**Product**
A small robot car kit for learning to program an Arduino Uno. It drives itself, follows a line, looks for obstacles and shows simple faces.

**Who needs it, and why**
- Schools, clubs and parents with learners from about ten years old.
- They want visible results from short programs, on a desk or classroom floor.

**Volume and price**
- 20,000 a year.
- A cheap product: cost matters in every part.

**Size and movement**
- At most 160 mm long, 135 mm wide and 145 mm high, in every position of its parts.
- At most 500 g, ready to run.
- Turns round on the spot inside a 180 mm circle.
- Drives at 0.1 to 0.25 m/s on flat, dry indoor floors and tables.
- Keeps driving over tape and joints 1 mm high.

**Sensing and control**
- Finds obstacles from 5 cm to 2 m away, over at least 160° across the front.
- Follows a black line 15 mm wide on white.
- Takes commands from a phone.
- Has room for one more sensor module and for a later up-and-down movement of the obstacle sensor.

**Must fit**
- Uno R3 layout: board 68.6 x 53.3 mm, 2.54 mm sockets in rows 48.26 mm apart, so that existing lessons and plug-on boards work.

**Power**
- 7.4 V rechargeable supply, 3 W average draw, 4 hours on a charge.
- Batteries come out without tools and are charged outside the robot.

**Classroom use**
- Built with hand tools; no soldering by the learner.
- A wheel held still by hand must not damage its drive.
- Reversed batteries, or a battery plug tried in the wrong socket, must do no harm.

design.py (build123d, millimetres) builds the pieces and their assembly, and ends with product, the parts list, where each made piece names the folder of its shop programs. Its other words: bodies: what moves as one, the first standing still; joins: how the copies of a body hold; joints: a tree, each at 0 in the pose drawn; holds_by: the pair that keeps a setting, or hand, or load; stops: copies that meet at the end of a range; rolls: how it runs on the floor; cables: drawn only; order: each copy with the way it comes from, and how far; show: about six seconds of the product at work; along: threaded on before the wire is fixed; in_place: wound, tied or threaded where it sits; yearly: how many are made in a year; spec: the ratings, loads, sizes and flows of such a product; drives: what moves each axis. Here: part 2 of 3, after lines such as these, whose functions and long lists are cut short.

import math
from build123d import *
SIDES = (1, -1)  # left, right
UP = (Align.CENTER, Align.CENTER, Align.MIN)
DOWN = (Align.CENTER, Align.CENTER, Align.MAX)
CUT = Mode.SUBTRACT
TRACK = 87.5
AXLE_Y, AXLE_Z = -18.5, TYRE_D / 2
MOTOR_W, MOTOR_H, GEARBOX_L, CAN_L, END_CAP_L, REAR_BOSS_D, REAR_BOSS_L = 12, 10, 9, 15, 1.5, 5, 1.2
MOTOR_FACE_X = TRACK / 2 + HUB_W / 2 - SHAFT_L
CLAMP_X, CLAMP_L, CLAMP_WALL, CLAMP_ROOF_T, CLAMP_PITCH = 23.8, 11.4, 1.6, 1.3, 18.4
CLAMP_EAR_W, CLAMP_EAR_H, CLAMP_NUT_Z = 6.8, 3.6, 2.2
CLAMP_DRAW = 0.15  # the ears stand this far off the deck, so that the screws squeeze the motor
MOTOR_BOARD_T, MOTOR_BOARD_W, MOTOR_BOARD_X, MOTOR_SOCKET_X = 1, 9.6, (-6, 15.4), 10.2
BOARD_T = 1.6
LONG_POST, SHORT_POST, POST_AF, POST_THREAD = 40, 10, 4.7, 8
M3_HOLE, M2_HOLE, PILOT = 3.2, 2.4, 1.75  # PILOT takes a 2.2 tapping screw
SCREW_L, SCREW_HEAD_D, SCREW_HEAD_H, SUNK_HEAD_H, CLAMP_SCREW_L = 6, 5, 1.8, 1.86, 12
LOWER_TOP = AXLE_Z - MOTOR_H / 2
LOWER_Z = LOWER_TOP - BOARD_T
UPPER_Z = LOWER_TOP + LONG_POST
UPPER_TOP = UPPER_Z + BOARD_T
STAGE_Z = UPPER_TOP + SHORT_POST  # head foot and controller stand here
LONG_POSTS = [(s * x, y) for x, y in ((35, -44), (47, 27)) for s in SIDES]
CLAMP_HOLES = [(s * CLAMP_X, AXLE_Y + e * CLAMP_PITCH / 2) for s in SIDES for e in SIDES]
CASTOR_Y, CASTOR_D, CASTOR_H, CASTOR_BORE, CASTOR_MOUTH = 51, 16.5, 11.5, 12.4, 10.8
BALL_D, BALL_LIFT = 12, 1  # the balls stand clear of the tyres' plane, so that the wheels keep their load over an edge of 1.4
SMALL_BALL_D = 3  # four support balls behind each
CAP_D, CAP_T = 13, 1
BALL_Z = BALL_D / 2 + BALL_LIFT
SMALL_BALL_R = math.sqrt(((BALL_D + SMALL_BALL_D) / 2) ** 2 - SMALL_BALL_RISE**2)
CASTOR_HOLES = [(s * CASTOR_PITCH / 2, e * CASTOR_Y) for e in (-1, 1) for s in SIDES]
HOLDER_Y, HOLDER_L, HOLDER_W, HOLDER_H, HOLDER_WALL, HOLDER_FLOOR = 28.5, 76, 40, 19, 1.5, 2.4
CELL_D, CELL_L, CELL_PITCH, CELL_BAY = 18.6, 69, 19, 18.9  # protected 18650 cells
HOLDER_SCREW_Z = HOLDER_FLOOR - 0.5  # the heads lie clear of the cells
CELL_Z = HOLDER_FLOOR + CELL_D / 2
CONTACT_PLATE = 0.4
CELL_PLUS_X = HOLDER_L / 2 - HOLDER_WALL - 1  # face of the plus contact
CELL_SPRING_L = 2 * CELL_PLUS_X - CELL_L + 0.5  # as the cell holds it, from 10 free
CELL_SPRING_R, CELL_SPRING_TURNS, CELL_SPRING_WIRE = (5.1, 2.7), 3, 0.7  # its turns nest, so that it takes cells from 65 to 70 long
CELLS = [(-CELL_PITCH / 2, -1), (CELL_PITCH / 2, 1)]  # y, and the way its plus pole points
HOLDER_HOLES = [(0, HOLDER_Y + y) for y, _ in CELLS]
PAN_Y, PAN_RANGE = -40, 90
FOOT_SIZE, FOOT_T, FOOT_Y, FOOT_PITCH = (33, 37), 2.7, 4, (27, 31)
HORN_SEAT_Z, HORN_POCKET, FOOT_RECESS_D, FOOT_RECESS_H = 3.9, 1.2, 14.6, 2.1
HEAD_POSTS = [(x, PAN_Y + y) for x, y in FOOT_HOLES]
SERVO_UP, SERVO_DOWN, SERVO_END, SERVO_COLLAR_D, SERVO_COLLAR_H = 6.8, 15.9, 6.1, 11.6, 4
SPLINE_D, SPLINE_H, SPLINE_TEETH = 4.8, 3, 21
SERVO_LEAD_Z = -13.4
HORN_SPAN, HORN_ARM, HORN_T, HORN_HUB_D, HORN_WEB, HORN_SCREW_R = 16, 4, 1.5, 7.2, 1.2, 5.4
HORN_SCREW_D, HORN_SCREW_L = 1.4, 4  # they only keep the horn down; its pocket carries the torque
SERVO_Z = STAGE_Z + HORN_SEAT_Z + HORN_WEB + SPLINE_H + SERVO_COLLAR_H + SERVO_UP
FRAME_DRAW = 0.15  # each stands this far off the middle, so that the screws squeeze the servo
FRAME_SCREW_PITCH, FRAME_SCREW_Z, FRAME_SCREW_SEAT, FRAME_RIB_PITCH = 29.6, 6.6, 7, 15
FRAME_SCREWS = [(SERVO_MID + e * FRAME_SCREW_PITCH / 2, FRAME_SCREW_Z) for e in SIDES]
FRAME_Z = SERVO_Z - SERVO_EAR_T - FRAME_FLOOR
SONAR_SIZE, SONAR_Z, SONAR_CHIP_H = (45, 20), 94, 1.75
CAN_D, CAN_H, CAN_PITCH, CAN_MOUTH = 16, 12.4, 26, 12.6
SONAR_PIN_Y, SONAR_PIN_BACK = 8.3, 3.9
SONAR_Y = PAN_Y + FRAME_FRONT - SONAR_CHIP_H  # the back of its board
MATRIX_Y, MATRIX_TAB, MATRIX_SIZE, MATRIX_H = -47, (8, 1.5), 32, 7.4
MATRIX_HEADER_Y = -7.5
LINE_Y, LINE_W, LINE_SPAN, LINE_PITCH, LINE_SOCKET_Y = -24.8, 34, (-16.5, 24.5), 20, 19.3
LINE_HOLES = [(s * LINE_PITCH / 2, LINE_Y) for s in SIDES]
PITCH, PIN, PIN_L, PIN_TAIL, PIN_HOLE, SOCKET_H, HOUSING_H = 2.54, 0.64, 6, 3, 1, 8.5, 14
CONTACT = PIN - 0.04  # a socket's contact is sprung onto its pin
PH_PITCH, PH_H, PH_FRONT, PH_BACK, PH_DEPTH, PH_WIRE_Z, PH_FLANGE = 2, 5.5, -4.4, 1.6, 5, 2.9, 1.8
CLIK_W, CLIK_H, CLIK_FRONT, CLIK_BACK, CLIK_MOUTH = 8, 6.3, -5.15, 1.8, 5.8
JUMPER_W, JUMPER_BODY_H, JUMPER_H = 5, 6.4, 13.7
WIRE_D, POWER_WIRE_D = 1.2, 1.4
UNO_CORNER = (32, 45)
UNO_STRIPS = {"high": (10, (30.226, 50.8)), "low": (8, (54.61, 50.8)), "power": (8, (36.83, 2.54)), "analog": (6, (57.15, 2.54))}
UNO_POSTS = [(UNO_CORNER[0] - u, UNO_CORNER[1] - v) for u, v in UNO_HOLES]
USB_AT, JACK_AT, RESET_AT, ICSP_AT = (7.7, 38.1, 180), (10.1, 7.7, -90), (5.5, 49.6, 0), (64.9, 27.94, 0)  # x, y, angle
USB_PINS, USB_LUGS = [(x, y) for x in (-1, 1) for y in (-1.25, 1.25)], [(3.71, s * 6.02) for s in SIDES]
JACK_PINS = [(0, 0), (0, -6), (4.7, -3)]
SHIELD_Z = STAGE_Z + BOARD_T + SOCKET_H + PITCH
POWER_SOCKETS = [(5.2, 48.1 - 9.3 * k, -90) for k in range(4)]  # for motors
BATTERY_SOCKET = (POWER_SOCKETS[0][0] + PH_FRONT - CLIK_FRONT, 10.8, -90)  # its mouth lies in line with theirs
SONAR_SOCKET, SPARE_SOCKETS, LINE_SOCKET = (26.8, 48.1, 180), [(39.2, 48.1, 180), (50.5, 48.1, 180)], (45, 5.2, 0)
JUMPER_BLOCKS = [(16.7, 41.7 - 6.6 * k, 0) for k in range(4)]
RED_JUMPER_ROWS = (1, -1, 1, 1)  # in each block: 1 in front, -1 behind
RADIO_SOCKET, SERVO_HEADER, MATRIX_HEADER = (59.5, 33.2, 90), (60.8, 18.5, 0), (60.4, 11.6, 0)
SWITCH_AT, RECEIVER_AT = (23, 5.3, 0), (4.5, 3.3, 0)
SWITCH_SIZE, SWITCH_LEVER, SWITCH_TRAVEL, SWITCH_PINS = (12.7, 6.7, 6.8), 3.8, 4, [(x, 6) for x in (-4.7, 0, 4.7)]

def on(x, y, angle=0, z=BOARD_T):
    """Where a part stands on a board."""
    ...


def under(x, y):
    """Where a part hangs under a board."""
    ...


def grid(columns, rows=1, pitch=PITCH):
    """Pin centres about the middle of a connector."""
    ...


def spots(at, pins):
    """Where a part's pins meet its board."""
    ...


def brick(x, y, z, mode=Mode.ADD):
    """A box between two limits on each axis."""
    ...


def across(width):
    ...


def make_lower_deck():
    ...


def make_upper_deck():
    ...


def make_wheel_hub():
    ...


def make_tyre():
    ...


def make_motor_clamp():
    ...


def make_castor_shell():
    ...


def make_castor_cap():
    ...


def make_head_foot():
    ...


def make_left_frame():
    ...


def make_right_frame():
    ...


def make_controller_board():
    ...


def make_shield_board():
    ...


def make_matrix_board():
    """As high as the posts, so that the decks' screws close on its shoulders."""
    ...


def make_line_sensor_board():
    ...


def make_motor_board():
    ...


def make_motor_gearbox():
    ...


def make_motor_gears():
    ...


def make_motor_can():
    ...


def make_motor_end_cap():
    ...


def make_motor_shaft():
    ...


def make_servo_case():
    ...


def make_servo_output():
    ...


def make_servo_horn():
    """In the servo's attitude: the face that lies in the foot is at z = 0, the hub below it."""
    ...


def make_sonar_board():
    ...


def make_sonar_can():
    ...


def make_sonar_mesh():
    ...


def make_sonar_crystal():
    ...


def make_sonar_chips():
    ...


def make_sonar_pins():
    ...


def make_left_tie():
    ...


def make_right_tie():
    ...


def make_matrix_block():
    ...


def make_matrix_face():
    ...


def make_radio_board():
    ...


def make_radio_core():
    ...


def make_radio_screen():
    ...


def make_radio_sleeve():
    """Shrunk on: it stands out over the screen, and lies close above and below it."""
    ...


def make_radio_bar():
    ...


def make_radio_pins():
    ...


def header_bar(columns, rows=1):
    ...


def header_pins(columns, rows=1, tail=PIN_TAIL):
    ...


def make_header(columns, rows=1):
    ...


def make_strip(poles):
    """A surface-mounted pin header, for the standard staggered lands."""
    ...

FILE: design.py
def make_pin_socket(poles):
    with BuildPart() as socket:
        Box(poles * PITCH, 2.5, SOCKET_H, align=UP)
        with Locations(*[(x, 0, SOCKET_H) for x, _ in grid(poles)]):
            Box(CONTACT, CONTACT, PIN_L + 0.2, align=DOWN, mode=CUT)
            Box(1.3, 1.3, 0.5, align=DOWN, mode=CUT)  # lead-in
        with Locations(*grid(poles)):
            Box(PIN, 0.4, PIN_TAIL, align=DOWN)
    return socket.part


def make_wire_housing(poles):
    with BuildPart() as housing:
        Box(poles * PITCH, 2.5, HOUSING_H, align=UP)
        with Locations(*grid(poles)):
            Box(CONTACT, CONTACT, PIN_L + 0.5, align=UP, mode=CUT)
            with Locations((0, 0, HOUSING_H)):
                Box(1.7, 1.7, 2, align=DOWN, mode=CUT)
            with Locations((0, 1.25, 6)):
                Box(1.5, 0.8, 4, mode=CUT)  # the contact's latch window
        with Locations(*[(x, -1.25) for x, _ in grid(poles - 1)]):
            Box(0.3, 0.3, HOUSING_H, align=UP, mode=CUT)  # seams between the poles
    return housing.part


def make_jumper():
    with BuildPart() as jumper:
        Box(JUMPER_W, 2.4, JUMPER_BODY_H, align=UP)
        chamfer(jumper.edges().group_by(Axis.Z)[-1].filter_by(Axis.X), 0.5)
        Box(JUMPER_W - 0.4, 1, JUMPER_H, align=UP)  # handle
        with Locations(*[(0, 0, JUMPER_H - 0.9 * k) for k in range(5)]):
            Box(JUMPER_W - 0.4, 1.6, 0.45, align=DOWN)  # grip ribs
        with Locations((0, 0, JUMPER_BODY_H - 1.2)):
            Box(1.4, 3, 3.8, align=UP, mode=CUT)  # probe window
        with Locations(*grid(2)):
            Box(CONTACT, CONTACT, PIN_L + 0.1, align=UP, mode=CUT)
    return jumper.part


def make_ph_socket(poles):
    """JST PH, side entry, surface mounted; its mouth faces -y."""
    span = poles * PH_PITCH
    with BuildPart() as socket:
        brick(across(span + 2.2), (PH_FRONT, PH_BACK), (0, PH_H))
        brick(across(span + 3.9), (PH_FRONT + 0.4, PH_BACK), (0, 2.6))  # holds the solder tabs
        brick(across(span + 3.9), (-0.6, PH_BACK + 1.6), (0, PH_H - 0.8))
        brick(across(span + 1.4), (PH_BACK, PH_BACK + 1.6), (0, PH_H), CUT)
        brick(across(span + 0.7), (PH_FRONT, PH_FRONT + PH_DEPTH), (0.9, PH_H - 0.7), CUT)
        brick(across(span - 1.2), (PH_FRONT, PH_FRONT + 2.6), (PH_H - 1, PH_H), CUT)  # keyway
        for x, _ in grid(poles, pitch=PH_PITCH):
            brick((x - 0.25, x + 0.25), (PH_FRONT + 1.6, PH_BACK), (PH_WIRE_Z - 0.25, PH_WIRE_Z + 0.25))
            brick((x - 0.25, x + 0.25), (PH_BACK, PH_BACK + 2.6), (0, 0.4))
    return socket.part


def make_ph_plug(poles):
    """JST PH, drawn in its socket's coordinates."""
    span = poles * PH_PITCH
    with BuildPart() as plug:
        brick(across(span + 0.74), (PH_FRONT, PH_FRONT + PH_DEPTH), (0.9, PH_H - 0.7))
        brick(across(span + 1.8), (PH_FRONT - PH_FLANGE, PH_FRONT), (0.7, PH_H - 0.3))
        brick(across(span - 1.5), (PH_FRONT, PH_FRONT + 2.4), (PH_H - 1, PH_H - 0.3))  # key
        for x, _ in grid(poles, pitch=PH_PITCH):
            brick((x - 0.25, x + 0.25), (PH_FRONT + 1.4, PH_BACK), (PH_WIRE_Z - 0.25, PH_WIRE_Z + 0.25), CUT)
            brick((x - 0.75, x + 0.75), (PH_FRONT - PH_FLANGE, PH_FRONT - 0.5), (PH_WIRE_Z - 0.9, PH_WIRE_Z + 0.9), CUT)
    return plug.part


def make_battery_socket():
    """Molex CLIK-Mate 2.0, two poles, side entry, surface mounted; its mouth faces -y."""
    with BuildPart() as socket:
        brick(across(CLIK_MOUTH + 1.4), (CLIK_FRONT, CLIK_BACK), (0, CLIK_H))
        brick(across(CLIK_W), (CLIK_FRONT + 2.6, CLIK_BACK), (0, 2.6))  # holds the solder tabs
        brick(across(CLIK_MOUTH), (CLIK_FRONT, CLIK_FRONT + PH_DEPTH), (0.9, PH_H - 0.7), CUT)
        brick(across(2.8), (CLIK_FRONT, CLIK_FRONT + PH_DEPTH), (PH_H - 1, CLIK_H - 0.6), CUT)  # way for the latch
        brick(across(2.8), (CLIK_FRONT + 1.2, CLIK_FRONT + 2.6), (PH_H - 1, CLIK_H), CUT)  # its window
        for x, _ in grid(2, pitch=PH_PITCH):
            brick((x - 0.25, x + 0.25), (CLIK_FRONT + 1.6, CLIK_BACK), (PH_WIRE_Z - 0.25, PH_WIRE_Z + 0.25))
            brick((x - 0.25, x + 0.25), (CLIK_BACK, CLIK_BACK + 1.4), (0, 0.4))
    return socket.part


def make_battery_plug():
    """Molex CLIK-Mate 2.0, drawn in its socket's coordinates."""
    with BuildPart() as plug:
        brick(across(CLIK_MOUTH + 0.04), (CLIK_FRONT, CLIK_FRONT + PH_DEPTH), (0.9, PH_H - 0.7))
        brick(across(CLIK_MOUTH + 0.6), (CLIK_FRONT - PH_FLANGE, CLIK_FRONT), (0.7, PH_H - 0.3))
        brick(across(2.5), (CLIK_FRONT - PH_FLANGE, CLIK_FRONT + 4), (PH_H - 1, CLIK_H - 0.7))
        for x, _ in grid(2, pitch=PH_PITCH):
            brick((x - 0.25, x + 0.25), (CLIK_FRONT + 1.4, CLIK_BACK), (PH_WIRE_Z - 0.25, PH_WIRE_Z + 0.25), CUT)
            brick((x - 0.75, x + 0.75), (CLIK_FRONT - PH_FLANGE, CLIK_FRONT - 0.5), (PH_WIRE_Z - 0.9, PH_WIRE_Z + 0.9), CUT)
    return plug.part


def make_usb_shell():
    """USB type B, its mouth toward +x."""
    with BuildPart() as shell:
        brick((-2.5, 14), across(12), (0, 10.9))
        fillet(shell.edges().filter_by(Axis.X), 0.5)
        with BuildSketch(Plane.YZ.offset(14)):
            Polygon((-4.25, 1.5), (4.25, 1.5), (4.25, 7.7), (2.6, 9.3), (-2.6, 9.3), (-4.25, 7.7), align=None)
        extrude(amount=-9, mode=CUT)
        chamfer(shell.faces().sort_by(Axis.X)[-1].inner_wires()[0].edges(), 0.5)
        with Locations(*[(-2, y, 0) for y in across(12)]):
            Box(0.2, 0.4, 10.4, align=UP, mode=CUT)  # seams of the folded back
        with Locations(*USB_PINS):
            Cylinder(0.3, PIN_TAIL, align=DOWN)
        with Locations(*[(x, y * 0.96, 1) for x, y in USB_LUGS]):
            Box(1.8, 0.4, PIN_TAIL + 1, align=DOWN)
    return shell.part


def make_usb_tongue():
    with BuildPart() as tongue:
        brick((5, 13.4), across(5.6), (3.8, 7))
        chamfer(tongue.edges().group_by(Axis.X)[-1], 0.4)
    return tongue.part


def make_power_jack():
    """For a 5.5 x 2.1 plug, its mouth toward -y."""
    axis = Plane.XZ.offset(13.7) * Pos(0, 6.5)
    with BuildPart() as jack:
        brick(across(9), (-13.7, -10.2), (0, 11))
        brick(across(9), (-10.2, 0.7), (0, 6.5))
        with Locations(axis):
            Cylinder(4.2, 14.4, align=DOWN)
            Cylinder(3.15, 10, align=DOWN, mode=CUT)
            with Locations((0, 0, -1.5)):
                Cylinder(1, 9, align=DOWN)
        with Locations(*[(x, y, 1) for x, y in JACK_PINS]):
            Box(1, 0.4, PIN_TAIL + 1, align=DOWN)
    return jack.part


def make_reset_base():
    with BuildPart() as base:
        Box(5.6, 5.6, 2.2, align=UP)
        chamfer(base.edges().filter_by(Axis.Z), 0.6)
        with GridLocations(6.3, 3.8, 2, 2):
            Box(1.6, 0.6, 0.3, align=UP)
    return base.part


def make_reset_button():
    with BuildPart() as button:
        with Locations((0, 0, 2.2)):
            Cylinder(1.6, 1.8, align=UP)
        fillet(button.edges().sort_by(Axis.Z)[-1], 0.3)
    return button.part


def make_switch_body():
    length, depth, high = SWITCH_SIZE
    with BuildPart() as body:
        Box(*SWITCH_SIZE, align=UP)
        fillet(body.edges().filter_by(Axis.Y), 0.4)
        with Locations((0, -depth / 2, high / 2)):
            Box(SWITCH_LEVER + SWITCH_TRAVEL, 2, SWITCH_LEVER + 0.1, mode=CUT)
        with Locations((0, -0.7, high / 2)):
            Box(SWITCH_LEVER + SWITCH_TRAVEL + 2.4, 3.3, SWITCH_LEVER + 1.1, mode=CUT)
    return body.part


def make_switch_slider():
    with BuildPart() as slider:  # on
        with Locations((SWITCH_TRAVEL / 2, -0.7, SWITCH_SIZE[2] / 2)):
            Box(SWITCH_LEVER + 2, 3.2, SWITCH_LEVER + 1)
            Box(SWITCH_LEVER, 7.6, SWITCH_LEVER, align=(Align.CENTER, Align.MAX, Align.CENTER))
    return slider.part


def make_switch_pins():
    with BuildPart() as pins:
        for x, y in SWITCH_PINS:
            with BuildLine(Plane.YZ.offset(x)):
                FilletPolyline((SWITCH_SIZE[1] / 2, 4.6), (y, 4.6), (y, -PIN_TAIL), radius=1.8)
            with BuildSketch(Plane.XY.offset(-PIN_TAIL)):
                with Locations((x, y)):
                    Circle(0.5)
            sweep()
    return pins.part


def make_infrared_receiver():
    with BuildPart() as receiver:
        Box(5, 4, 7.5, align=UP)
        fillet(receiver.edges().group_by(Axis.Z)[-1], 0.5)
        with Locations((0, -1, 4.8)):
            Sphere(1.9)
    return receiver.part


# ---------------------------------------------------------------- bought: battery


def make_battery_tray():
    inside = HOLDER_L - 2 * HOLDER_WALL
    with BuildPart() as tray:
        Box(HOLDER_L, HOLDER_W, HOLDER_H, align=UP)
        fillet(tray.edges().filter_by(Axis.X).group_by(Axis.Z)[-1], 2.5)
        fillet([edge for edge in tray.edges() if abs(edge.center().X) > HOLDER_L / 4 and edge.center().Z > 0.1], 0.8)
        for y, _ in CELLS:  # a cradle for each cell, whose edges close a little over it
            with Locations(Plane.YZ * Pos(y, HOLDER_FLOOR + CELL_BAY / 2)):
                Cylinder(CELL_BAY / 2, inside, mode=CUT)
        brick(across(inside), across(CELL_PITCH + CELL_D - 0.6), (CELL_Z, HOLDER_H), CUT)
        with BuildSketch(Plane.XZ):  # room for fingers
            Polygon((-15, HOLDER_H), (-11, HOLDER_H - 8), (11, HOLDER_H - 8), (15, HOLDER_H), align=None)
        extrude(amount=HOLDER_W, both=True, mode=CUT)
        with Locations(*[(s * HOLDER_L / 2, 0, CELL_Z) for s in SIDES]):
            Box(1.2, 1.4, 7, mode=CUT)
        with Locations(*[Plane.YZ.offset(s * HOLDER_L / 2) * Pos(y, CELL_Z) for s in SIDES for y, _ in CELLS]):
            Cylinder(3.6, 1, mode=CUT)  # for the rivets
            Cylinder(1.2, 2 * HOLDER_WALL, mode=CUT)
        with Locations(*[(0, y, HOLDER_SCREW_Z) for y, _ in CELLS]):
            Cylinder(3.4, 3, align=UP, mode=CUT)
            CounterSinkHole(M3_HOLE / 2, 3.36, counter_sink_angle=90)
    return tray.part


def make_battery_rivet():
    with BuildPart() as rivet:
        Cylinder(2.1, 0.5, align=UP)
        fillet(rivet.edges().sort_by(Axis.Z)[-1], 0.4)
        Cylinder(1.2, HOLDER_WALL, align=DOWN)
        with Locations((0, 0, 0.5 - HOLDER_WALL - CONTACT_PLATE)):
            Cylinder(2.5, HOLDER_L / 2 - HOLDER_WALL - CONTACT_PLATE - CELL_PLUS_X, align=DOWN)  # the inner head is the plus contact
        Hole(0.85)
    return rivet.part


def make_battery_contacts():
    wall = HOLDER_L / 2 - HOLDER_WALL
    base, tip = CELL_SPRING_R
    coil = Helix(pitch=CELL_SPRING_L / CELL_SPRING_TURNS, height=CELL_SPRING_L, radius=base, cone_angle=math.degrees(math.atan2(tip - base, CELL_SPRING_L)))
    with BuildPart() as spring:
        with BuildSketch(Plane(coil @ 0, z_dir=coil % 0)):
            Circle(CELL_SPRING_WIRE / 2)
        sweep(path=coil, is_frenet=True)
    with BuildPart() as contacts:
        for y, way in CELLS:
            for s in SIDES:
                brick((s * wall, s * (wall - CONTACT_PLATE)), (y - 5.5, y + 5.5), (CELL_Z - 5.5, HOLDER_H))
            with Locations(Plane.YZ * Pos(y, CELL_Z)):
                Cylinder(1.2, HOLDER_L, mode=CUT)
            with Locations(Location((-way * (wall - CONTACT_PLATE), y, CELL_Z), (0, 90 * way, 0))):
                add(spring.part)
        brick((-wall, CONTACT_PLATE - wall), across(CELL_PITCH), (CELL_Z + 2, CELL_Z + 5))  # joins the cells in series
    return contacts.part


def make_cell():
    with BuildPart() as cell:
        Cylinder(CELL_D / 2, CELL_L - 1.2, align=UP)
        fillet(cell.edges().filter_by(GeomType.CIRCLE), 0.5)
        Cylinder(3.3, CELL_L, align=UP)
    return cell.part


# ---------------------------------------------------------------- bought: fasteners and balls


def make_post(length):
    with BuildPart() as post:
        with BuildSketch():
            RegularPolygon(POST_AF / 2, 6, major_radius=False)
        extrude(amount=length)
        with BuildSketch(Plane.XZ) as turned:
            Rectangle(POST_AF * 0.6, length, align=Align.MIN)
            chamfer(turned.vertices().group_by(Axis.X)[-1], 0.4)
        revolve(axis=Axis.Z, mode=Mode.INTERSECT)
        with Locations((0, 0, 0), (0, 0, length - POST_THREAD)):
            Cylinder(1.5, POST_THREAD, align=UP, mode=CUT)  # M3
    return post.part


def make_pan_screw(d, length, head_d, head_h, point=0.12):
    """point: the length of its tip's chamfer, in diameters."""
    tip = point * d
    with BuildPart() as screw:
        with BuildSketch(Plane.XZ):
            with BuildLine():
                Polyline((0.28 * head_d, head_h), (0, head_h), (0, -length), (max(d / 2 - tip, 0.2), -length), (d / 2, tip - length), (d / 2, 0), (head_d / 2, 0), (head_d / 2, 0.4 * head_h))
                RadiusArc((head_d / 2, 0.4 * head_h), (0.28 * head_d, head_h), -0.3 * head_d)
            make_face()
        revolve(axis=Axis.Z)
        with BuildSketch(Plane.XZ, Plane.YZ):  # cross recess
            Polygon((-0.3 * head_d, head_h), (-0.1 * head_d, 0.25 * head_h), (0.1 * head_d, 0.25 * head_h), (0.3 * head_d, head_h), align=None)
        extrude(amount=0.06 * head_d, both=True, mode=CUT)
    return screw.part


def make_countersunk_screw():
    with BuildPart() as screw:
        with BuildSketch(Plane.XZ):
            Polygon((0, 0), (0, -SCREW_L), (1.2, -SCREW_L), (1.5, 0.3 - SCREW_L), (1.5, -SUNK_HEAD_H), (3.36, 0), align=None)
        revolve(axis=Axis.Z)
        with BuildSketch():
            RegularPolygon(1, 6, major_radius=False)
        extrude(amount=-1.3, mode=CUT)
    return screw.part


def make_nut(d, flats, high):
    with BuildPart() as nut:
        with BuildSketch():
            RegularPolygon(flats / 2, 6, major_radius=False)
        extrude(amount=high)
        with BuildSketch(Plane.XZ) as turned:
            with Locations((d / 2, 0)):
                Rectangle(flats * 0.6 - d / 2, high, align=Align.MIN)
            chamfer(turned.vertices().group_by(Axis.X)[-1], flats * 0.08)
        revolve(axis=Axis.Z, mode=Mode.INTERSECT)
    return nut.part


def make_ball(d):
    with BuildPart() as ball:
        Sphere(d / 2)
    return ball.part


# ---------------------------------------------------------------- places

FLIP = Rot(180, 0, 0)
MOTORS = [Plane((s * MOTOR_FACE_X, AXLE_Y, AXLE_Z), x_dir=(0, s, 0), z_dir=(s, 0, 0)).location for s in SIDES]
WHEELS = [at * Pos(0, 0, TRACK / 2 - MOTOR_FACE_X) for at in MOTORS]
MOTOR_BOARDS = [Plane((s * (MOTOR_FACE_X - GEARBOX_L - CAN_L), AXLE_Y, AXLE_Z), x_dir=(0, 1, 0), z_dir=(-s, 0, 0)).location for s in SIDES]
CASTORS = [Pos(0, e * CASTOR_Y, LOWER_Z) for e in (-1, 1)]
HOLDER = Pos(0, HOLDER_Y, LOWER_TOP)
LINE = Pos(0, LINE_Y, LOWER_Z) * Rot(0, 180, 0)
MATRIX = Pos(0, MATRIX_Y + BOARD_T / 2, LOWER_TOP + LONG_POST / 2) * Rot(90, 0, 0)
UNO = on(*UNO_CORNER, 180, STAGE_Z)
SHIELD = on(*UNO_CORNER, 180, SHIELD_Z)
RADIO = SHIELD * on(*RADIO_SOCKET, BOARD_T + SOCKET_H)
FOOT = Pos(0, PAN_Y, STAGE_Z)
LEFT_FRAME, RIGHT_FRAME = [Pos(s * FRAME_DRAW, PAN_Y, FRAME_Z) for s in SIDES]
SERVO = Plane((0, PAN_Y, SERVO_Z), x_dir=(0, 1, 0), z_dir=(0, 0, -1)).location
HORN = SERVO * Pos(0, 0, SERVO_Z - STAGE_Z - HORN_SEAT_Z)
SONAR = Pos(0, SONAR_Y, SONAR_Z) * Rot(90, 0, 0)
MATRIX_PINS = MATRIX * under(0, MATRIX_HEADER_Y)

# The sockets that leads end in: the shield's end first
MOTOR_SOCKETS = [at * on(MOTOR_SOCKET_X, 0, 90, MOTOR_BOARD_T) for at in MOTOR_BOARDS]
LEFT_LEAD, RIGHT_LEAD, BATTERY_LEAD = [SHIELD * on(*at) for at in (POWER_SOCKETS[0], POWER_SOCKETS[3], BATTERY_SOCKET)]
LINE_LEAD = [SHIELD * on(*LINE_SOCKET), LINE * on(0, LINE_SOCKET_Y, 180)]
SONAR_LEAD = [SHIELD * on(*SONAR_SOCKET), SONAR * Pos(0, SONAR_PIN_Y + PITCH / 2, -SONAR_PIN_BACK) * Rot(-90, 0, 0)]
MATRIX_LEAD = [SHIELD * on(*MATRIX_HEADER, BOARD_T + PITCH), MATRIX_PINS * Pos(0, 0, PITCH)]
SERVO_LEAD = SHIELD * on(*SERVO_HEADER, BOARD_T + PITCH) * Pos(0, PITCH / 2)

if __name__ == "__main__":
    screw, nut = make_pan_screw(3, SCREW_L, SCREW_HEAD_D, SCREW_HEAD_H), make_nut(3, 5.5, 2.4)
    long_post, short_post = make_post(LONG_POST), make_post(SHORT_POST)
    gearbox, gears, can, end_cap, shaft = make_motor_gearbox(), make_motor_gears(), make_motor_can(), make_motor_end_cap(), make_motor_shaft()
    hub, tyre, clamp, motor_board = make_wheel_hub(), make_tyre(), make_motor_clamp(), make_motor_board()
    clamp_screw, clamp_nut, holder_screw = make_pan_screw(2, CLAMP_SCREW_L, 4, 1.6), make_nut(2, 4, 1.6), make_countersunk_screw()
    shell, cap, ball, small_ball = make_castor_shell(), make_castor_cap(), make_ball(BALL_D), make_ball(SMALL_BALL_D)
    castor_screw, frame_screw = make_pan_screw(2.2, 6.5, 4.2, 1.8, 0.8), make_pan_screw(2.2, 13, 4.2, 1.8, 0.8)
    horn_screw = make_pan_screw(HORN_SCREW_D, HORN_SCREW_L, 2.6, 0.9, 0.4)
    cell, rivet, jumper, sonar_can, mesh = make_cell(), make_battery_rivet(), make_jumper(), make_sonar_can(), make_sonar_mesh()
    ph_socket, ph_plug = {n: make_ph_socket(n) for n in (2, 3, 4, 5)}, {n: make_ph_plug(n) for n in (2, 4, 5)}
    pin_socket, strip = {n: make_pin_socket(n) for n in (4, 6, 8, 10)}, {n: make_strip(n) for n in (6, 8, 10)}
    jumper_header, lead_header, pin, housing = make_header(2, 2), make_header(4), header_pins(1), make_wire_housing(4)

    def strips(poles):
        return [at for n, at in UNO_STRIPS.values() if n == poles]

    def jumper_places(colour):
        return [SHIELD * on(*at, BOARD_T + PITCH) * Pos(0, colour * row * PITCH / 2) for at, row in zip(JUMPER_BLOCKS, RED_JUMPER_ROWS)]

    assembly = Compound(children=[
        Pos(0, 0, LOWER_Z) * make_lower_deck(),  # Lower deck-1
        Pos(0, 0, UPPER_Z) * make_upper_deck(),  # Upper deck-1
        *[Pos(*at, LOWER_TOP) * long_post for at in LONG_POSTS],  # Long post
        *[Pos(*at, UPPER_TOP) * short_post for at in HEAD_POSTS + UNO_POSTS],  # Short post
        *[Pos(*at, LOWER_Z) * FLIP * screw for at in LONG_POSTS],  # Screw
        *[Pos(*at, UPPER_TOP) * screw for at in LONG_POSTS],  # Screw
        *[Pos(*at, UPPER_Z) * FLIP * screw for at in HEAD_POSTS + UNO_POSTS],  # Screw
        *[Pos(*at, STAGE_Z + FOOT_T) * screw for at in HEAD_POSTS],  # Screw
        *[Pos(*at, STAGE_Z + BOARD_T) * screw for at in UNO_POSTS],  # Screw
        *[Pos(*at, LOWER_Z - BOARD_T) * FLIP * screw for at in LINE_HOLES],  # Screw
        *[on(*at, 30, LOWER_TOP) * nut for at in LINE_HOLES],  # Nut
        *[Pos(*at, LOWER_Z) * FLIP * nut for at in HOLDER_HOLES],  # Nut
        *[at * gearbox for at in MOTORS],  # Motor gearbox
        *[at * gears for at in MOTORS],  # Motor gears
        *[at * can for at in MOTORS],  # Motor can
        *[at * end_cap for at in MOTORS],  # Motor end cap
        *[at * shaft for at in MOTORS],  # Motor shaft
        *[at * motor_board for at in MOTOR_BOARDS],  # Motor board
        *[on(s * CLAMP_X, AXLE_Y, 90 - 90 * s, LOWER_TOP + CLAMP_DRAW) * clamp for s in SIDES],  # Motor clamp
        *[Pos(*at, LOWER_Z) * FLIP * clamp_screw for at in CLAMP_HOLES],  # Clamp screw
        *[Pos(*at, LOWER_TOP + CLAMP_DRAW + CLAMP_NUT_Z) * clamp_nut for at in CLAMP_HOLES],  # Clamp nut
        *[at * hub for at in WHEELS],  # Wheel hub
        *[at * tyre for at in WHEELS],  # Tyre
        *[at * shell for at in CASTORS],  # Castor shell
        *[at * cap for at in CASTORS],  # Castor cap
        *[at * Pos(0, 0, BALL_Z - LOWER_Z) * ball for at in CASTORS],  # Castor ball
        *[at * Rot(0, 0, 45 + 90 * k) * Pos(SMALL_BALL_R, 0, -CAP_T - SMALL_BALL_D / 2) * small_ball for at in CASTORS for k in range(4)],  # Support ball
        *[Pos(*at, LOWER_TOP) * castor_screw for at in CASTOR_HOLES],  # Castor screw
        LINE * make_line_sensor_board(),  # Line sensor board-1
        HOLDER * make_battery_tray(),  # Battery tray-1
        HOLDER * make_battery_contacts(),  # Battery contacts-1
        *[HOLDER * Location((s * (HOLDER_L / 2 - 0.5), y, CELL_Z), (0, 90 * s, 0)) * rivet for s in SIDES for y, _ in CELLS],  # Battery rivet
        *[HOLDER * Location((way * (CELL_PLUS_X - CELL_L), y, CELL_Z), (0, 90 * way, 0)) * cell for y, way in CELLS],  # Cell
        *[Pos(*at, LOWER_TOP + HOLDER_SCREW_Z) * holder_screw for at in HOLDER_HOLES],  # Holder screw
        MATRIX * make_matrix_board(),  # Matrix board-1

        MATRIX * on(0, 0) * make_matrix_block(),  # LED matrix-1
        MATRIX * on(0, 0) * make_matrix_face(),  # Matrix face-1
        FOOT * make_head_foot(),  # Head foot-1
        HORN * make_servo_horn(),  # Servo horn-1
        *[FOOT * Rot(0, 0, 90 * k) * Pos(HORN_SCREW_R, 0, FOOT_RECESS_H) * FLIP * horn_screw for k in range(4)],  # Horn screw
        HORN * make_pan_screw(2, 5, 4, 1.6),  # Centre screw-1
        SERVO * make_servo_case(),  # Servo case-1
        SERVO * make_servo_output(),  # Servo output-1
        LEFT_FRAME * make_left_frame(),  # Left frame-1
        RIGHT_FRAME * make_right_frame(),  # Right frame-1
        *[LEFT_FRAME * Location((FRAME_SCREW_SEAT, *at), (0, 90, 0)) * frame_screw for at in FRAME_SCREWS],  # Frame screw
        SONAR * make_sonar_board(),  # Sonar board-1
        *[SONAR * on(s * CAN_PITCH / 2, 0) * sonar_can for s in SIDES],  # Sonar can
        *[SONAR * on(s * CAN_PITCH / 2, 0, 45) * mesh for s in SIDES],  # Sonar mesh
        SONAR * on(0, -7.3) * make_sonar_crystal(),  # Sonar crystal-1
        SONAR * make_sonar_chips(),  # Sonar chips-1
        SONAR * make_sonar_pins(),  # Sonar pins-1
        LEFT_FRAME * make_left_tie(),  # Left tie-1
        RIGHT_FRAME * make_right_tie(),  # Right tie-1
        UNO * make_controller_board(),  # Controller board-1
        *[UNO * on(*at) * pin_socket[10] for at in strips(10)],  # Ten pole socket
        *[UNO * on(*at) * pin_socket[8] for at in strips(8)],  # Eight pole socket
        *[UNO * on(*at) * pin_socket[6] for at in strips(6)],  # Six pole socket
        UNO * on(*USB_AT) * make_usb_shell(),  # USB socket-1
        UNO * on(*USB_AT) * make_usb_tongue(),  # USB tongue-1
        UNO * on(*JACK_AT) * make_power_jack(),  # Power jack-1
        UNO * on(*RESET_AT) * make_reset_base(),  # Reset switch-1
        UNO * on(*RESET_AT) * make_reset_button(),  # Reset button-1
        UNO * on(*ICSP_AT) * header_bar(2, 3),  # Programming header-1
        *[UNO * on(*at) * pin for at in spots(ICSP_AT, grid(2, 3))],  # Programming pin
        SHIELD * make_shield_board(),  # Shield board-1
        *[SHIELD * under(*at) * strip[10] for at in strips(10)],  # Ten pole strip
        *[SHIELD * under(*at) * strip[8] for at in strips(8)],  # Eight pole strip
        *[SHIELD * under(*at) * strip[6] for at in strips(6)],  # Six pole strip
        *[at * ph_socket[2] for at in [SHIELD * on(*at) for at in POWER_SOCKETS] + MOTOR_SOCKETS],  # PH2 socket
        BATTERY_LEAD * make_battery_socket(),  # Battery socket-1
        *[SHIELD * on(*at) * ph_socket[3] for at in SPARE_SOCKETS],  # PH3 socket
        SONAR_LEAD[0] * ph_socket[4],  # PH4 socket-1
        *[at * ph_socket[5] for at in LINE_LEAD],  # PH5 socket
        *[SHIELD * on(*at) * jumper_header for at in JUMPER_BLOCKS],  # Jumper header
        *[at * jumper for at in jumper_places(1)],  # Red jumper
        *[at * jumper for at in jumper_places(-1)],  # Blue jumper
        SHIELD * on(*SERVO_HEADER) * header_bar(3, 4),  # Servo header-1
        *[SHIELD * on(*at) * pin for at in spots(SERVO_HEADER, grid(3, 4))],  # Servo pin
        *[at * lead_header for at in (SHIELD * on(*MATRIX_HEADER), MATRIX_PINS)],  # Matrix header
        SHIELD * on(*SWITCH_AT) * make_switch_body(),  # Power switch-1
        SHIELD * on(*SWITCH_AT) * make_switch_slider(),  # Switch slider-1
        SHIELD * on(*SWITCH_AT) * make_switch_pins(),  # Switch pins-1
        SHIELD * on(*RECEIVER_AT) * make_infrared_receiver(),  # Infrared receiver-1
        SHIELD * on(*RADIO_SOCKET) * pin_socket[4],  # Radio socket-1
        RADIO * make_radio_board(),  # Radio board-1
        RADIO * make_radio_core(),  # Radio core-1
        RADIO * make_radio_screen(),  # Radio screen-1
        RADIO * make_radio_sleeve(),  # Radio sleeve-1
        RADIO * make_radio_bar(),  # Radio bar-1
        RADIO * make_radio_pins(),  # Radio pins-1
        *[at * ph_plug[2] for at in (LEFT_LEAD, RIGHT_LEAD, *MOTOR_SOCKETS)],  # PH2 plug
        BATTERY_LEAD * make_battery_plug(),  # Battery plug-1
        SONAR_LEAD[0] * ph_plug[4],  # PH4 plug-1
        *[at * ph_plug[5] for at in LINE_LEAD],  # PH5 plug
        *[at * housing for at in (*MATRIX_LEAD, SONAR_LEAD[1])],  # Four wire plug
        SERVO_LEAD * make_wire_housing(3),  # Servo plug-1
    ])

# ---------------------------------------------------------------- leads


def ph_end(socket, front=PH_FRONT):
    """Where the wires leave a 2.0 mm plug: middle, step from pole to pole, heading."""
    middle = (socket * Pos(0, front - 1, PH_WIRE_Z)).position
    return middle, socket.x_axis.direction * PH_PITCH, -socket.y_axis.direction


def housing_end(housing):
    return (housing * Pos(0, 0, HOUSING_H - 1)).position, housing.x_axis.direction * PITCH, housing.z_axis.direction


def turned(end):
    """The same end, with its poles counted from the other side."""
    return end[0], -end[1], end[2]


def headings(points):
    """The way a smooth line runs at each of its inner points."""
    return [((b - a).normalized() * (c - b).length + (c - b).normalized() * (b - a).length).normalized() for a, b, c in zip(points, points[1:], points[2:])]


def lead(colours, start, way, end, d=WIRE_D, on_head=0):
    """Wires side by side. way: the lead's middle and the way across it; the first on_head points turn with the head."""
    middles = [start[0], *[Vector(at) for at, _ in way], end[0]]
    steps = [start[1], *[(side - along * side.dot(along)).normalized() * (d + 0.15) for (_, side), along in zip(way, headings(middles))], end[1]]
    wires = []
    for k, colour in enumerate(colours):
        points = [at + step * (k - (len(colours) - 1) / 2) for at, step in zip(middles, steps)]
        wires.append({"d": d, "finish": f"{colour} plastic", "through": [
            ["head" if i < on_head else "chassis", [round(v, 2) for v in at], [round(v, 3) for v in along]]
            for i, (at, along) in enumerate(zip(points, [start[2], *headings(points), -end[2]]))]})
    return wires


X, Y, Z = Vector(1, 0, 0), Vector(0, 1, 0), Vector(0, 0, 1)
SERVO_END_OF_LEAD = (Vector(0, PAN_Y + SERVO_END - 0.5, SERVO_Z - SERVO_LEAD_Z), X * 1.15, Y)
BATTERY_END = (Vector(HOLDER_L / 2 - HOLDER_WALL, HOLDER_Y, LOWER_TOP + HOLDER_H + 0.2), Y * -CELL_PITCH, (X + Z).normalized())  # outward, clear of the cells' way
COIL_R, COIL_RISE = 5.2, 4  # the servo lead's spare length goes once round a post
SERVO_COIL = [(Vector(*UNO_POSTS[1], UPPER_TOP + 2.1 + COIL_RISE * k / 6) + (X * COIL_R).rotate(Axis.Z, 60 * k), Z) for k in range(7)]

leads = [
    # Left motor, right motor and battery, through the upper deck's left slot
    *lead(("red", "black"), ph_end(LEFT_LEAD),
          [((40, -3, 81), Y), ((44.5, -2.5, 70), Y), ((44.5, -1.5, 56), Y), ((36, -1, 48), Y), ((22, 0, 44), Y), ((13, 3, 36), Y),
           ((11, 4.5, 27), Y - Z * 0.4)], ph_end(MOTOR_SOCKETS[0]), d=POWER_WIRE_D),
    *lead(("red", "black"), ph_end(RIGHT_LEAD),
          [((39, 24, 81), Y), ((42.5, 17, 71), Y), ((44.5, 5, 57), X + Y), ((37, 3, 51), Y), ((20, 3, 51), Y + Z), ((2, 2, 49), Z - Y * 0.5),
           ((-9, 2.5, 38), -Y), ((-11, 4.5, 27), Z * 0.4 - Y)], ph_end(MOTOR_SOCKETS[1]), d=POWER_WIRE_D),
    *lead(("red", "black"), ph_end(BATTERY_LEAD, CLIK_FRONT),
          [((39, 32.5, 81), Y), ((43.5, 24, 70), X + Y), ((46.5, 12, 60), X), ((46.5, 12, 52.5), X), ((42.5, 19, 46), X - Y + Z)], BATTERY_END, d=POWER_WIRE_D),
    # Sonar: over the pan axis, then a loose loop above the deck that pays out as the head turns
    *lead(("black", "#1aa596", "blue", "red"), housing_end(SONAR_LEAD[1]),
          [((0, -58, 122), X), ((0, -50, 122), X), ((0, -38, 115), X), ((1, -24, 105), X), ((6.5, -19, 87), X), ((13, -19.5, 78), X + Z), ((23, -21, 74.5), Z + X * 0.4),
           ((32, -21, 71.5), Z + X * 0.3), ((34.5, -15.5, 68), Z + Y * 0.4), ((29.5, -10.5, 66), Z + X * 0.3), ((17, -12, 70), Z + X * 0.5),
           ((8, -14.5, 76), X + Z * 0.6), ((5.5, -14, 82), X)], ph_end(SONAR_LEAD[0]), on_head=4),
    # Servo: 250 long. It hangs behind the head and lies on the deck in a loose bight, 4 below the controller's solder tails; a full pan takes 16 of it.
    # It leaves its plug in an easy bend
    *lead(("brown", "red", "orange"), SERVO_END_OF_LEAD,
          [((-1, -28, 99), X), ((-6, -18.5, 91), X), ((-8.5, -14.5, 76), X), ((-8, -11.5, 65), X), ((-10.5, -4.5, 60.6), X + Z), ((-19, -2, 60.3), Z), ((-25.5, 1, 60.2), Z), ((-25.5, 8, 60.2), Z),
           ((-19, 11, 60.2), Z), ((-11, 13, 60.2), Z), ((-7.5, 19, 60.2), Z), ((-11, 25, 60.2), Z), ((-19, 26.5, 60.2), Z), ((-26.5, 30, 60.2), Z), *SERVO_COIL,
           ((-30, 43, 65), Z + X * 0.2), ((-31, 48.5, 70), X + Z * 0.5), ((-29.5, 48.5, 81), X), ((-31, 41.5, 90), X), ((-35, 38, 96.5), X + Z),
           ((-34, 31.5, 104.5), X + Z), ((-31, 27, 103), X + Z * 0.4)], turned(housing_end(SERVO_LEAD)), d=1.1, on_head=2),
    # Matrix, through the front slot and between the motors
    *lead(("blue", "#1aa596", "yellow", "orange"), turned(housing_end(MATRIX_LEAD[0])),
          [((-25, 29.5, 104), X), ((-19.5, 21.5, 104.5), X - Z), ((-14, 5, 98), X - Z), ((-7, -8, 92), X), ((-2.5, -13, 80), X), ((-2, -15, 66), X), ((-2, -15.5, 57), X),
           ((0, -12, 47), X), ((3, -3.5, 38), X), ((4, -3, 29), X), ((4, -11, 26), X), ((1.5, -22, 28), X)], housing_end(MATRIX_LEAD[1])),
    # Line sensor: on the deck under the controller, through the front slot, and down in front of the battery holder, clear of the cells' way
    *lead(("black", "red", "yellow", "green", "blue"), ph_end(LINE_LEAD[0]),
          [((-12.5, 51.5, 81), -X), ((-11, 51, 72), -X), ((-7, 45, 62.5), -X), ((-1, 32, 59.3), -X), ((4, 12, 59.3), -X), ((5.5, -3, 61), -X), ((5.5, -11.5, 62.5), -X), ((5.5, -15.7, 60.7), -X),
           ((5.5, -17.5, 56.5), -X), ((6, -15.7, 52.3), -X), ((6.5, -11.5, 49.8), -X), ((6, -5, 47), -X - Y - Z), ((3, 1.5, 40), -Y - Z), ((0.5, 4, 32), X - Y), ((0, 4, 25), X), ((0, 5.5, 14.5), X)], ph_end(LINE_LEAD[1])),
]

# ---------------------------------------------------------------- product


def copies(name, *numbers):
    return [f"{name}-{n}" for n in numbers]


def run(name, first, last):
    return copies(name, *range(first, last + 1))


def put(names, way=None, travel=15):
    return {"put": [names] if isinstance(names, str) else names, **({"from": list(way), "travel": travel} if way else {})}


def group(name, *steps):
    return {"group": name, "steps": list(steps)}


def made(folder, material, finish):
    return {"folder": folder, "material": material, "finish": finish}


def bought(name, material, finish, grams, **more):
    return {"bought": name, "material": material, "finish": finish, "grams": grams, **more}


def thread(male, d, pitch, start, end):
    return {"male": male, "d": d, "pitch": pitch, "from": [0, 0, start], "to": [0, 0, end]}


GEARMOTOR = "micro gear motor GA12-N20, 210:1, 6 V, 60 rpm, 0.4 A stalled"
SERVO_NAME = "hobby servo SG90, 9 g, 180 degrees, 5 V, 0.13 N m, 0.75 A stalled"
SONAR_NAME = "ultrasonic distance sensor module HC-SR04, 5 V 15 mA"
RADIO_NAME = "Bluetooth LE serial module BT24, 3.6 to 6 V, sleeved"
HOLDER_NAME = "battery holder 2 x 18650, 76 x 40 x 19, leads, 7.4 V"
MATRIX_NAME = "LED dot matrix 1088AS, 8 x 8, 3 mm red, 32 x 32"
SWITCH_NAME = "slide switch SS-12D06, SPDT, right angle, 30 V 3 A"
USB_NAME = "USB type B socket, right angle"
RESET_NAME = "tact switch 5.6 x 5.6, surface mounted"
BLACK, WHITE, IVORY, YELLOW = "#17181c plastic", "#f4f2ee plastic", "#ece2cc plastic", "#ecd43a plastic"
MOTOR_PARTS = ("Motor gearbox", "Motor gears", "Motor can", "Motor end cap", "Motor shaft")
SONAR_PARTS = ["Sonar board-1", *run("Sonar can", 1, 2), *run("Sonar mesh", 1, 2), "Sonar crystal-1", "Sonar chips-1", "Sonar pins-1"]
RADIO_PARTS = [f"Radio {part}-1" for part in ("board", "core", "screen", "sleeve", "bar", "pins")]
UNO_SOCKETS = ["Ten pole socket-1", *run("Eight pole socket", 1, 2), "Six pole socket-1"]
SHIELD_STRIPS = [name.replace("socket", "strip") for name in UNO_SOCKETS]
ON_CONTROLLER = [*UNO_SOCKETS, "USB socket-1", "Power jack-1", "Reset switch-1", *run("Programming pin", 1, 6)]
ON_SHIELD = [*run("PH2 socket", 1, 4), "Battery socket-1", *run("PH3 socket", 1, 2), "PH4 socket-1", "PH5 socket-1", *run("Jumper header", 1, 4),
             *run("Servo pin", 1, 12), "Matrix header-1", "Switch pins-1", "Infrared receiver-1", "Radio socket-1"]
PLUGGED = [*zip(run("PH2 plug", 1, 4), copies("PH2 socket", 1, 4, 5, 6)), ("Battery plug-1", "Battery socket-1"),
           ("PH4 plug-1", "PH4 socket-1"), *zip(run("PH5 plug", 1, 2), run("PH5 socket", 1, 2)),
           *zip(run("Four wire plug", 1, 3), [*run("Matrix header", 1, 2), "Sonar pins-1"]), *[("Servo plug-1", pin) for pin in run("Servo pin", 7, 9)], ("Radio pins-1", "Radio socket-1"),
           *zip(SHIELD_STRIPS, UNO_SOCKETS), *[(f"{colour} jumper-{n}", f"Jumper header-{n}") for colour in ("Red", "Blue") for n in range(1, 5)]]
PAIRS = list(zip((1, 2), SIDES, ("left", "right")))

product = {
    "name": "Two-wheel turtle robot",
    "yearly": 20000,
    "pieces": {
        "Lower deck": made("lower_deck", "FR4", BLACK),
        "Upper deck": made("upper_deck", "FR4", BLACK),
        "Controller board": made("controller_board", "FR4", BLACK),
        "Shield board": made("shield_board", "FR4", BLACK),
        "Matrix board": made("matrix_board", "FR4", BLACK),
        "Line sensor board": made("line_sensor_board", "FR4", BLACK),
        "Motor board": made("motor_board", "FR4", BLACK),
        "Wheel hub": made("wheel_hub", "ABS", "#f7d117 plastic"),
        "Tyre": made("tyre", "rubber NR", "black rubber"),
        "Motor clamp": made("motor_clamp", "ABS", WHITE),
        "Castor shell": made("castor_shell", "acetal (POM)", WHITE),
        "Castor cap": made("castor_cap", "acetal (POM)", WHITE),
        "Head foot": made("head_foot", "ABS", BLACK),
        "Left frame": made("left_frame", "ABS", BLACK),
        "Right frame": made("right_frame", "ABS", BLACK),
        "Long post": bought("hexagon standoff M3 x 40, female-female, 4.7 across flats, brass", "brass", "brass", 5.6,
                            threads=[thread(False, 3, 0.5, 0, POST_THREAD), thread(False, 3, 0.5, LONG_POST, LONG_POST - POST_THREAD)]),
        "Short post": bought("hexagon standoff M3 x 10, female-female, 4.7 across flats, brass", "brass", "brass", 1.1, threads=[thread(False, 3, 0.5, 0, SHORT_POST)]),
        "Screw": bought("cross pan head screw M3 x 6, 5 mm head, nylon locking patch", "steel", "nickel", 0.5, threads=[thread(True, 3, 0.5, 0, -SCREW_L)]),
        "Nut": {"bought": "ISO4032 M3"},
        "Clamp screw": bought("cross pan head screw ISO 7045 M2 x 12, nylon locking patch", "steel", "nickel", 0.35, threads=[thread(True, 2, 0.4, 0, -CLAMP_SCREW_L)]),
        "Clamp nut": {"bought": "ISO4032 M2"},
        "Holder screw": bought("countersunk screw ISO 10642 M3 x 6, nylon locking patch", "steel", "nickel", 0.45, threads=[thread(True, 3, 0.5, -SUNK_HEAD_H, -SCREW_L)]),
        "Centre screw": {"bought": "ISO7045 M2x5"},
        "Castor screw": {"bought": "TAPPING 2.2x6.5"},
        "Frame screw": {"bought": "TAPPING 2.2x13"},
        "Horn screw": bought("pan head tapping screw 1.4 x 4", "steel", "nickel", 0.07, threads=[thread(True, HORN_SCREW_D, -0.5, 0, -HORN_SCREW_L)]),
        "Castor ball": {"bought": "BALL 12"},
        "Support ball": {"bought": "BALL 3"},
        "Motor gearbox": bought(GEARMOTOR, "brass", "brass", 2.4),
        "Motor gears": bought(GEARMOTOR, "steel", "steel", 0.8),
        "Motor can": bought(GEARMOTOR, "steel", "zinc steel", 5.4),
        "Motor end cap": bought(GEARMOTOR, "PA6", BLACK, 0.3),
        "Motor shaft": bought(GEARMOTOR, "steel", "steel", 1.1),
        "Servo case": bought(SERVO_NAME, "ABS", BLACK, 8.7),
        "Servo output": bought(SERVO_NAME, "acetal (POM)", WHITE, 0.3,
                               threads=[thread(False, 2, 0.4, SERVO_UP + SERVO_COLLAR_H + SPLINE_H, SERVO_UP + SERVO_COLLAR_H + SPLINE_H - 5)]),
        "Servo horn": bought("cross horn for a 4.8 mm 21-tooth spline, arms trimmed to 16", "acetal (POM)", WHITE, 0.3),
        "Sonar board": bought(SONAR_NAME, "FR4", "#12629c plastic", 2.8),
        "Sonar can": bought(SONAR_NAME, "aluminium", "aluminium", 2),
        "Sonar mesh": bought(SONAR_NAME, "steel", "black paint", 0.1),
        "Sonar crystal": bought(SONAR_NAME, "steel", "nickel", 0.5),
        "Sonar chips": bought(SONAR_NAME, "epoxy", BLACK, 0.7),
        "Sonar pins": bought(SONAR_NAME, "brass", "nickel", 0.25),
        "Left tie": bought("cable tie 2.5 x 100, nylon, 80 N", "pa66", BLACK, 0.3, flexible=True),
        "Right tie": bought("cable tie 2.5 x 100, nylon, 80 N", "pa66", BLACK, 0.3, flexible=True),
        "LED matrix": bought(MATRIX_NAME, "epoxy", "#f3e6e4 plastic", 8.5),
        "Matrix face": bought(MATRIX_NAME, "PET", "#2b222c plastic", 0.15),
        "Radio board": bought(RADIO_NAME, "FR4", "#1f6296 plastic", 1.6),
        "Radio core": bought(RADIO_NAME, "FR4", "#14806a plastic", 0.6),
        "Radio screen": bought(RADIO_NAME, "steel", "nickel", 0.6),
        "Radio sleeve": bought(RADIO_NAME, "PVC", "clear", 0.3),
        "Radio bar": bought(RADIO_NAME, "PBT", BLACK, 0.15),
        "Radio pins": bought(RADIO_NAME, "brass", "nickel", 0.2),
        "Battery tray": bought(HOLDER_NAME, "PP", BLACK, 14),
        "Battery contacts": bought(HOLDER_NAME, "spring steel, nickel plated", "nickel", 1.8, flexible=True),
        "Battery rivet": bought(HOLDER_NAME, "brass", "brass", 0.07),
        "Cell": bought("protected lithium-ion cell 18650, 18.6 x 69, 3.7 V, 2500 mAh, charged outside the robot", "steel", "#23252b plastic", 46),
        **{f"{word} pole socket": bought(f"yellow socket connector strip 1x{n}, 2.54 mm pitch, 3 A", "PBT", YELLOW, round(0.13 * n, 2)) for word, n in (("Ten", 10), ("Eight", 8), ("Six", 6))},
        **{f"{word} pole strip": bought(f"pin header 1x{n}, 2.54 mm pitch, surface mounted", "PBT", BLACK, round(0.06 * n, 2)) for word, n in (("Ten", 10), ("Eight", 8), ("Six", 6))},
        **{f"PH{n} socket": bought(f"JST PH connector socket S{n}B-PH-SM4-TB, 2 A", "PA6", IVORY, round(0.15 + 0.1 * n, 2)) for n in (2, 3, 4, 5)},
        **{f"PH{n} plug": bought(f"JST PH connector plug PHR-{n}, crimped on its lead, 2 A", "PA6", WHITE, round(0.08 * n, 2)) for n in (2, 4, 5)},
        "Battery socket": bought("Molex CLIK-Mate connector socket 502494-0270, 2 poles, 2.0 mm pitch, 3 A", "PA6", IVORY, 0.4),
        "Battery plug": bought("Molex CLIK-Mate connector plug 502439-0200, 2 poles, crimped on its lead, 3 A", "PA6", WHITE, 0.2),
        "Radio socket": bought("yellow socket connector strip 1x4, 2.54 mm pitch, 3 A", "PBT", YELLOW, 0.5),
        "Jumper header": bought("yellow pin header 2x2, 2.54 mm pitch, 3 A", "PBT", YELLOW, 0.25),
        "Matrix header": bought("yellow pin header 1x4, 2.54 mm pitch, 3 A", "PBT", YELLOW, 0.25),
        "Servo header": bought("yellow pin header 3x4, 2.54 mm pitch, 3 A", "PBT", YELLOW, 0.25),
        "Servo pin": bought("yellow pin header 3x4, 2.54 mm pitch, 3 A", "brass", "brass", 0.04),
        "Programming header": bought("yellow pin header 2x3, 2.54 mm pitch, 3 A", "PBT", YELLOW, 0.12),
        "Programming pin": bought("yellow pin header 2x3, 2.54 mm pitch, 3 A", "brass", "brass", 0.04),
        "Red jumper": bought("jumper with handle, 2.54 mm pitch, 3 A, red", "PBT", "#d8383c plastic", 0.2),
        "Blue jumper": bought("jumper with handle, 2.54 mm pitch, 3 A, blue", "PBT", "#1565c0 plastic", 0.2),
        "Four wire plug": bought("wire connector housing 1x4, 2.54 mm pitch, crimped on its lead", "PA6", BLACK, 0.6),
        "Servo plug": bought("wire connector housing 1x3, 2.54 mm pitch, crimped on its lead", "PA6", BLACK, 0.45),
        "USB socket": bought(USB_NAME, "steel", "nickel", 3),
        "USB tongue": bought(USB_NAME, "PBT", WHITE, 0.6),
        "Power jack": bought("DC socket 5.5 x 2.1, right angle, 3 A", "PBT", BLACK, 1.5),
        "Reset switch": bought(RESET_NAME, "steel", "nickel", 0.2),
        "Reset button": bought(RESET_NAME, "PA6", "#b8302c plastic", 0.02),
        "Power switch": bought(SWITCH_NAME, "PA6", BLACK, 1),
        "Switch slider": bought(SWITCH_NAME, "PA6", BLACK, 0.3),
        "Switch pins": bought(SWITCH_NAME, "brass", "nickel", 0.2),
        "Infrared receiver": bought("infrared receiver 38 kHz, 5 V, surface mounted", "epoxy", BLACK, 0.3),
    },
    "bodies": {
        "chassis": ["Lower deck-1"],
        **{f"{side} wheel": [f"Motor shaft-{n}", f"Wheel hub-{n}", f"Tyre-{n}"] for n, _, side in PAIRS},
        "head": ["Servo case-1", "Left frame-1", "Right frame-1", *run("Frame screw", 1, 2), *SONAR_PARTS, "Left tie-1", "Right tie-1", "Four wire plug-3"],
        "front ball": ["Castor ball-1"],
        "rear ball": ["Castor ball-2"],
        "slider": ["Switch slider-1"],
    },
    "joins": [
        *[join for n in (1, 2) for join in (
            [f"Wheel hub-{n}", f"Motor shaft-{n}", "press"], [f"Tyre-{n}", f"Wheel hub-{n}", "press"],
            [f"Motor board-{n}", f"Motor end cap-{n}", "solder"],
            [f"PH2 socket-{n + 4}", f"Motor board-{n}", "solder"],
            [f"Cell-{n}", "Battery tray-1", "snap"])],  # the contact spring holds it as much as the tray's edges do
        *[[f"{side} tie-1", piece, "tie"] for side in ("Left", "Right") for piece in ("Sonar board-1", f"{side} frame-1")],
        ["Matrix face-1", "LED matrix-1", "glue"],
        ["LED matrix-1", "Matrix board-1", "solder"], ["Matrix header-2", "Matrix board-1", "solder"], ["PH5 socket-2", "Line sensor board-1", "solder"],
        *[[part, "Controller board-1", "solder"] for part in ON_CONTROLLER],
        *[[part, "Shield board-1", "solder"] for part in ON_SHIELD + SHIELD_STRIPS],
        *[[plug, socket, "press"] for plug, socket in PLUGGED],  # held by their sprung contacts, and pulled off by hand
    ],
    "joints": [
        *[{"name": f"{side} wheel", "type": "hinge", "on": "chassis", "moves": f"{side} wheel", "at": [s * MOTOR_FACE_X, AXLE_Y, AXLE_Z], "axis": [1, 0, 0]} for _, s, side in PAIRS],
        {"name": "pan", "type": "hinge", "on": "chassis", "moves": "head", "at": [0, PAN_Y, SERVO_Z - SERVO_UP], "axis": [0, 0, 1], "range": [-PAN_RANGE, PAN_RANGE]},
        *[{"name": name, "type": "ball", "on": "chassis", "moves": name, "at": [0, e * CASTOR_Y, BALL_Z], "axis": [0, 0, 1]} for name, e in (("front ball", -1), ("rear ball", 1))],
        {"name": "power", "type": "slide", "on": "chassis", "moves": "slider", "at": list((SHIELD * on(*SWITCH_AT)).position), "axis": [1, 0, 0], "range": [0, SWITCH_TRAVEL],
         "holds_by": ["Switch slider-1", "Power switch-1"]},
    ],
    "stops": [{"joint": "power", "at": at, "between": ["Switch slider-1", "Power switch-1"]} for at in (0, SWITCH_TRAVEL)],
    "drives": [
        *[{"joint": f"{side} wheel", "by": [f"Motor gearbox-{n}", f"Motor shaft-{n}"], "rated": 0.045, "peak": 0.12, "speed": 360} for n, _, side in PAIRS],
        {"joint": "pan", "by": ["Servo output-1", "Servo case-1"], "rated": 0.04, "peak": 0.13, "speed": 460},
    ],
    "rolls": {"along": [0, -1, 0], "wheels": [[f"{side} wheel", f"Tyre-{n}"] for n, _, side in PAIRS]},
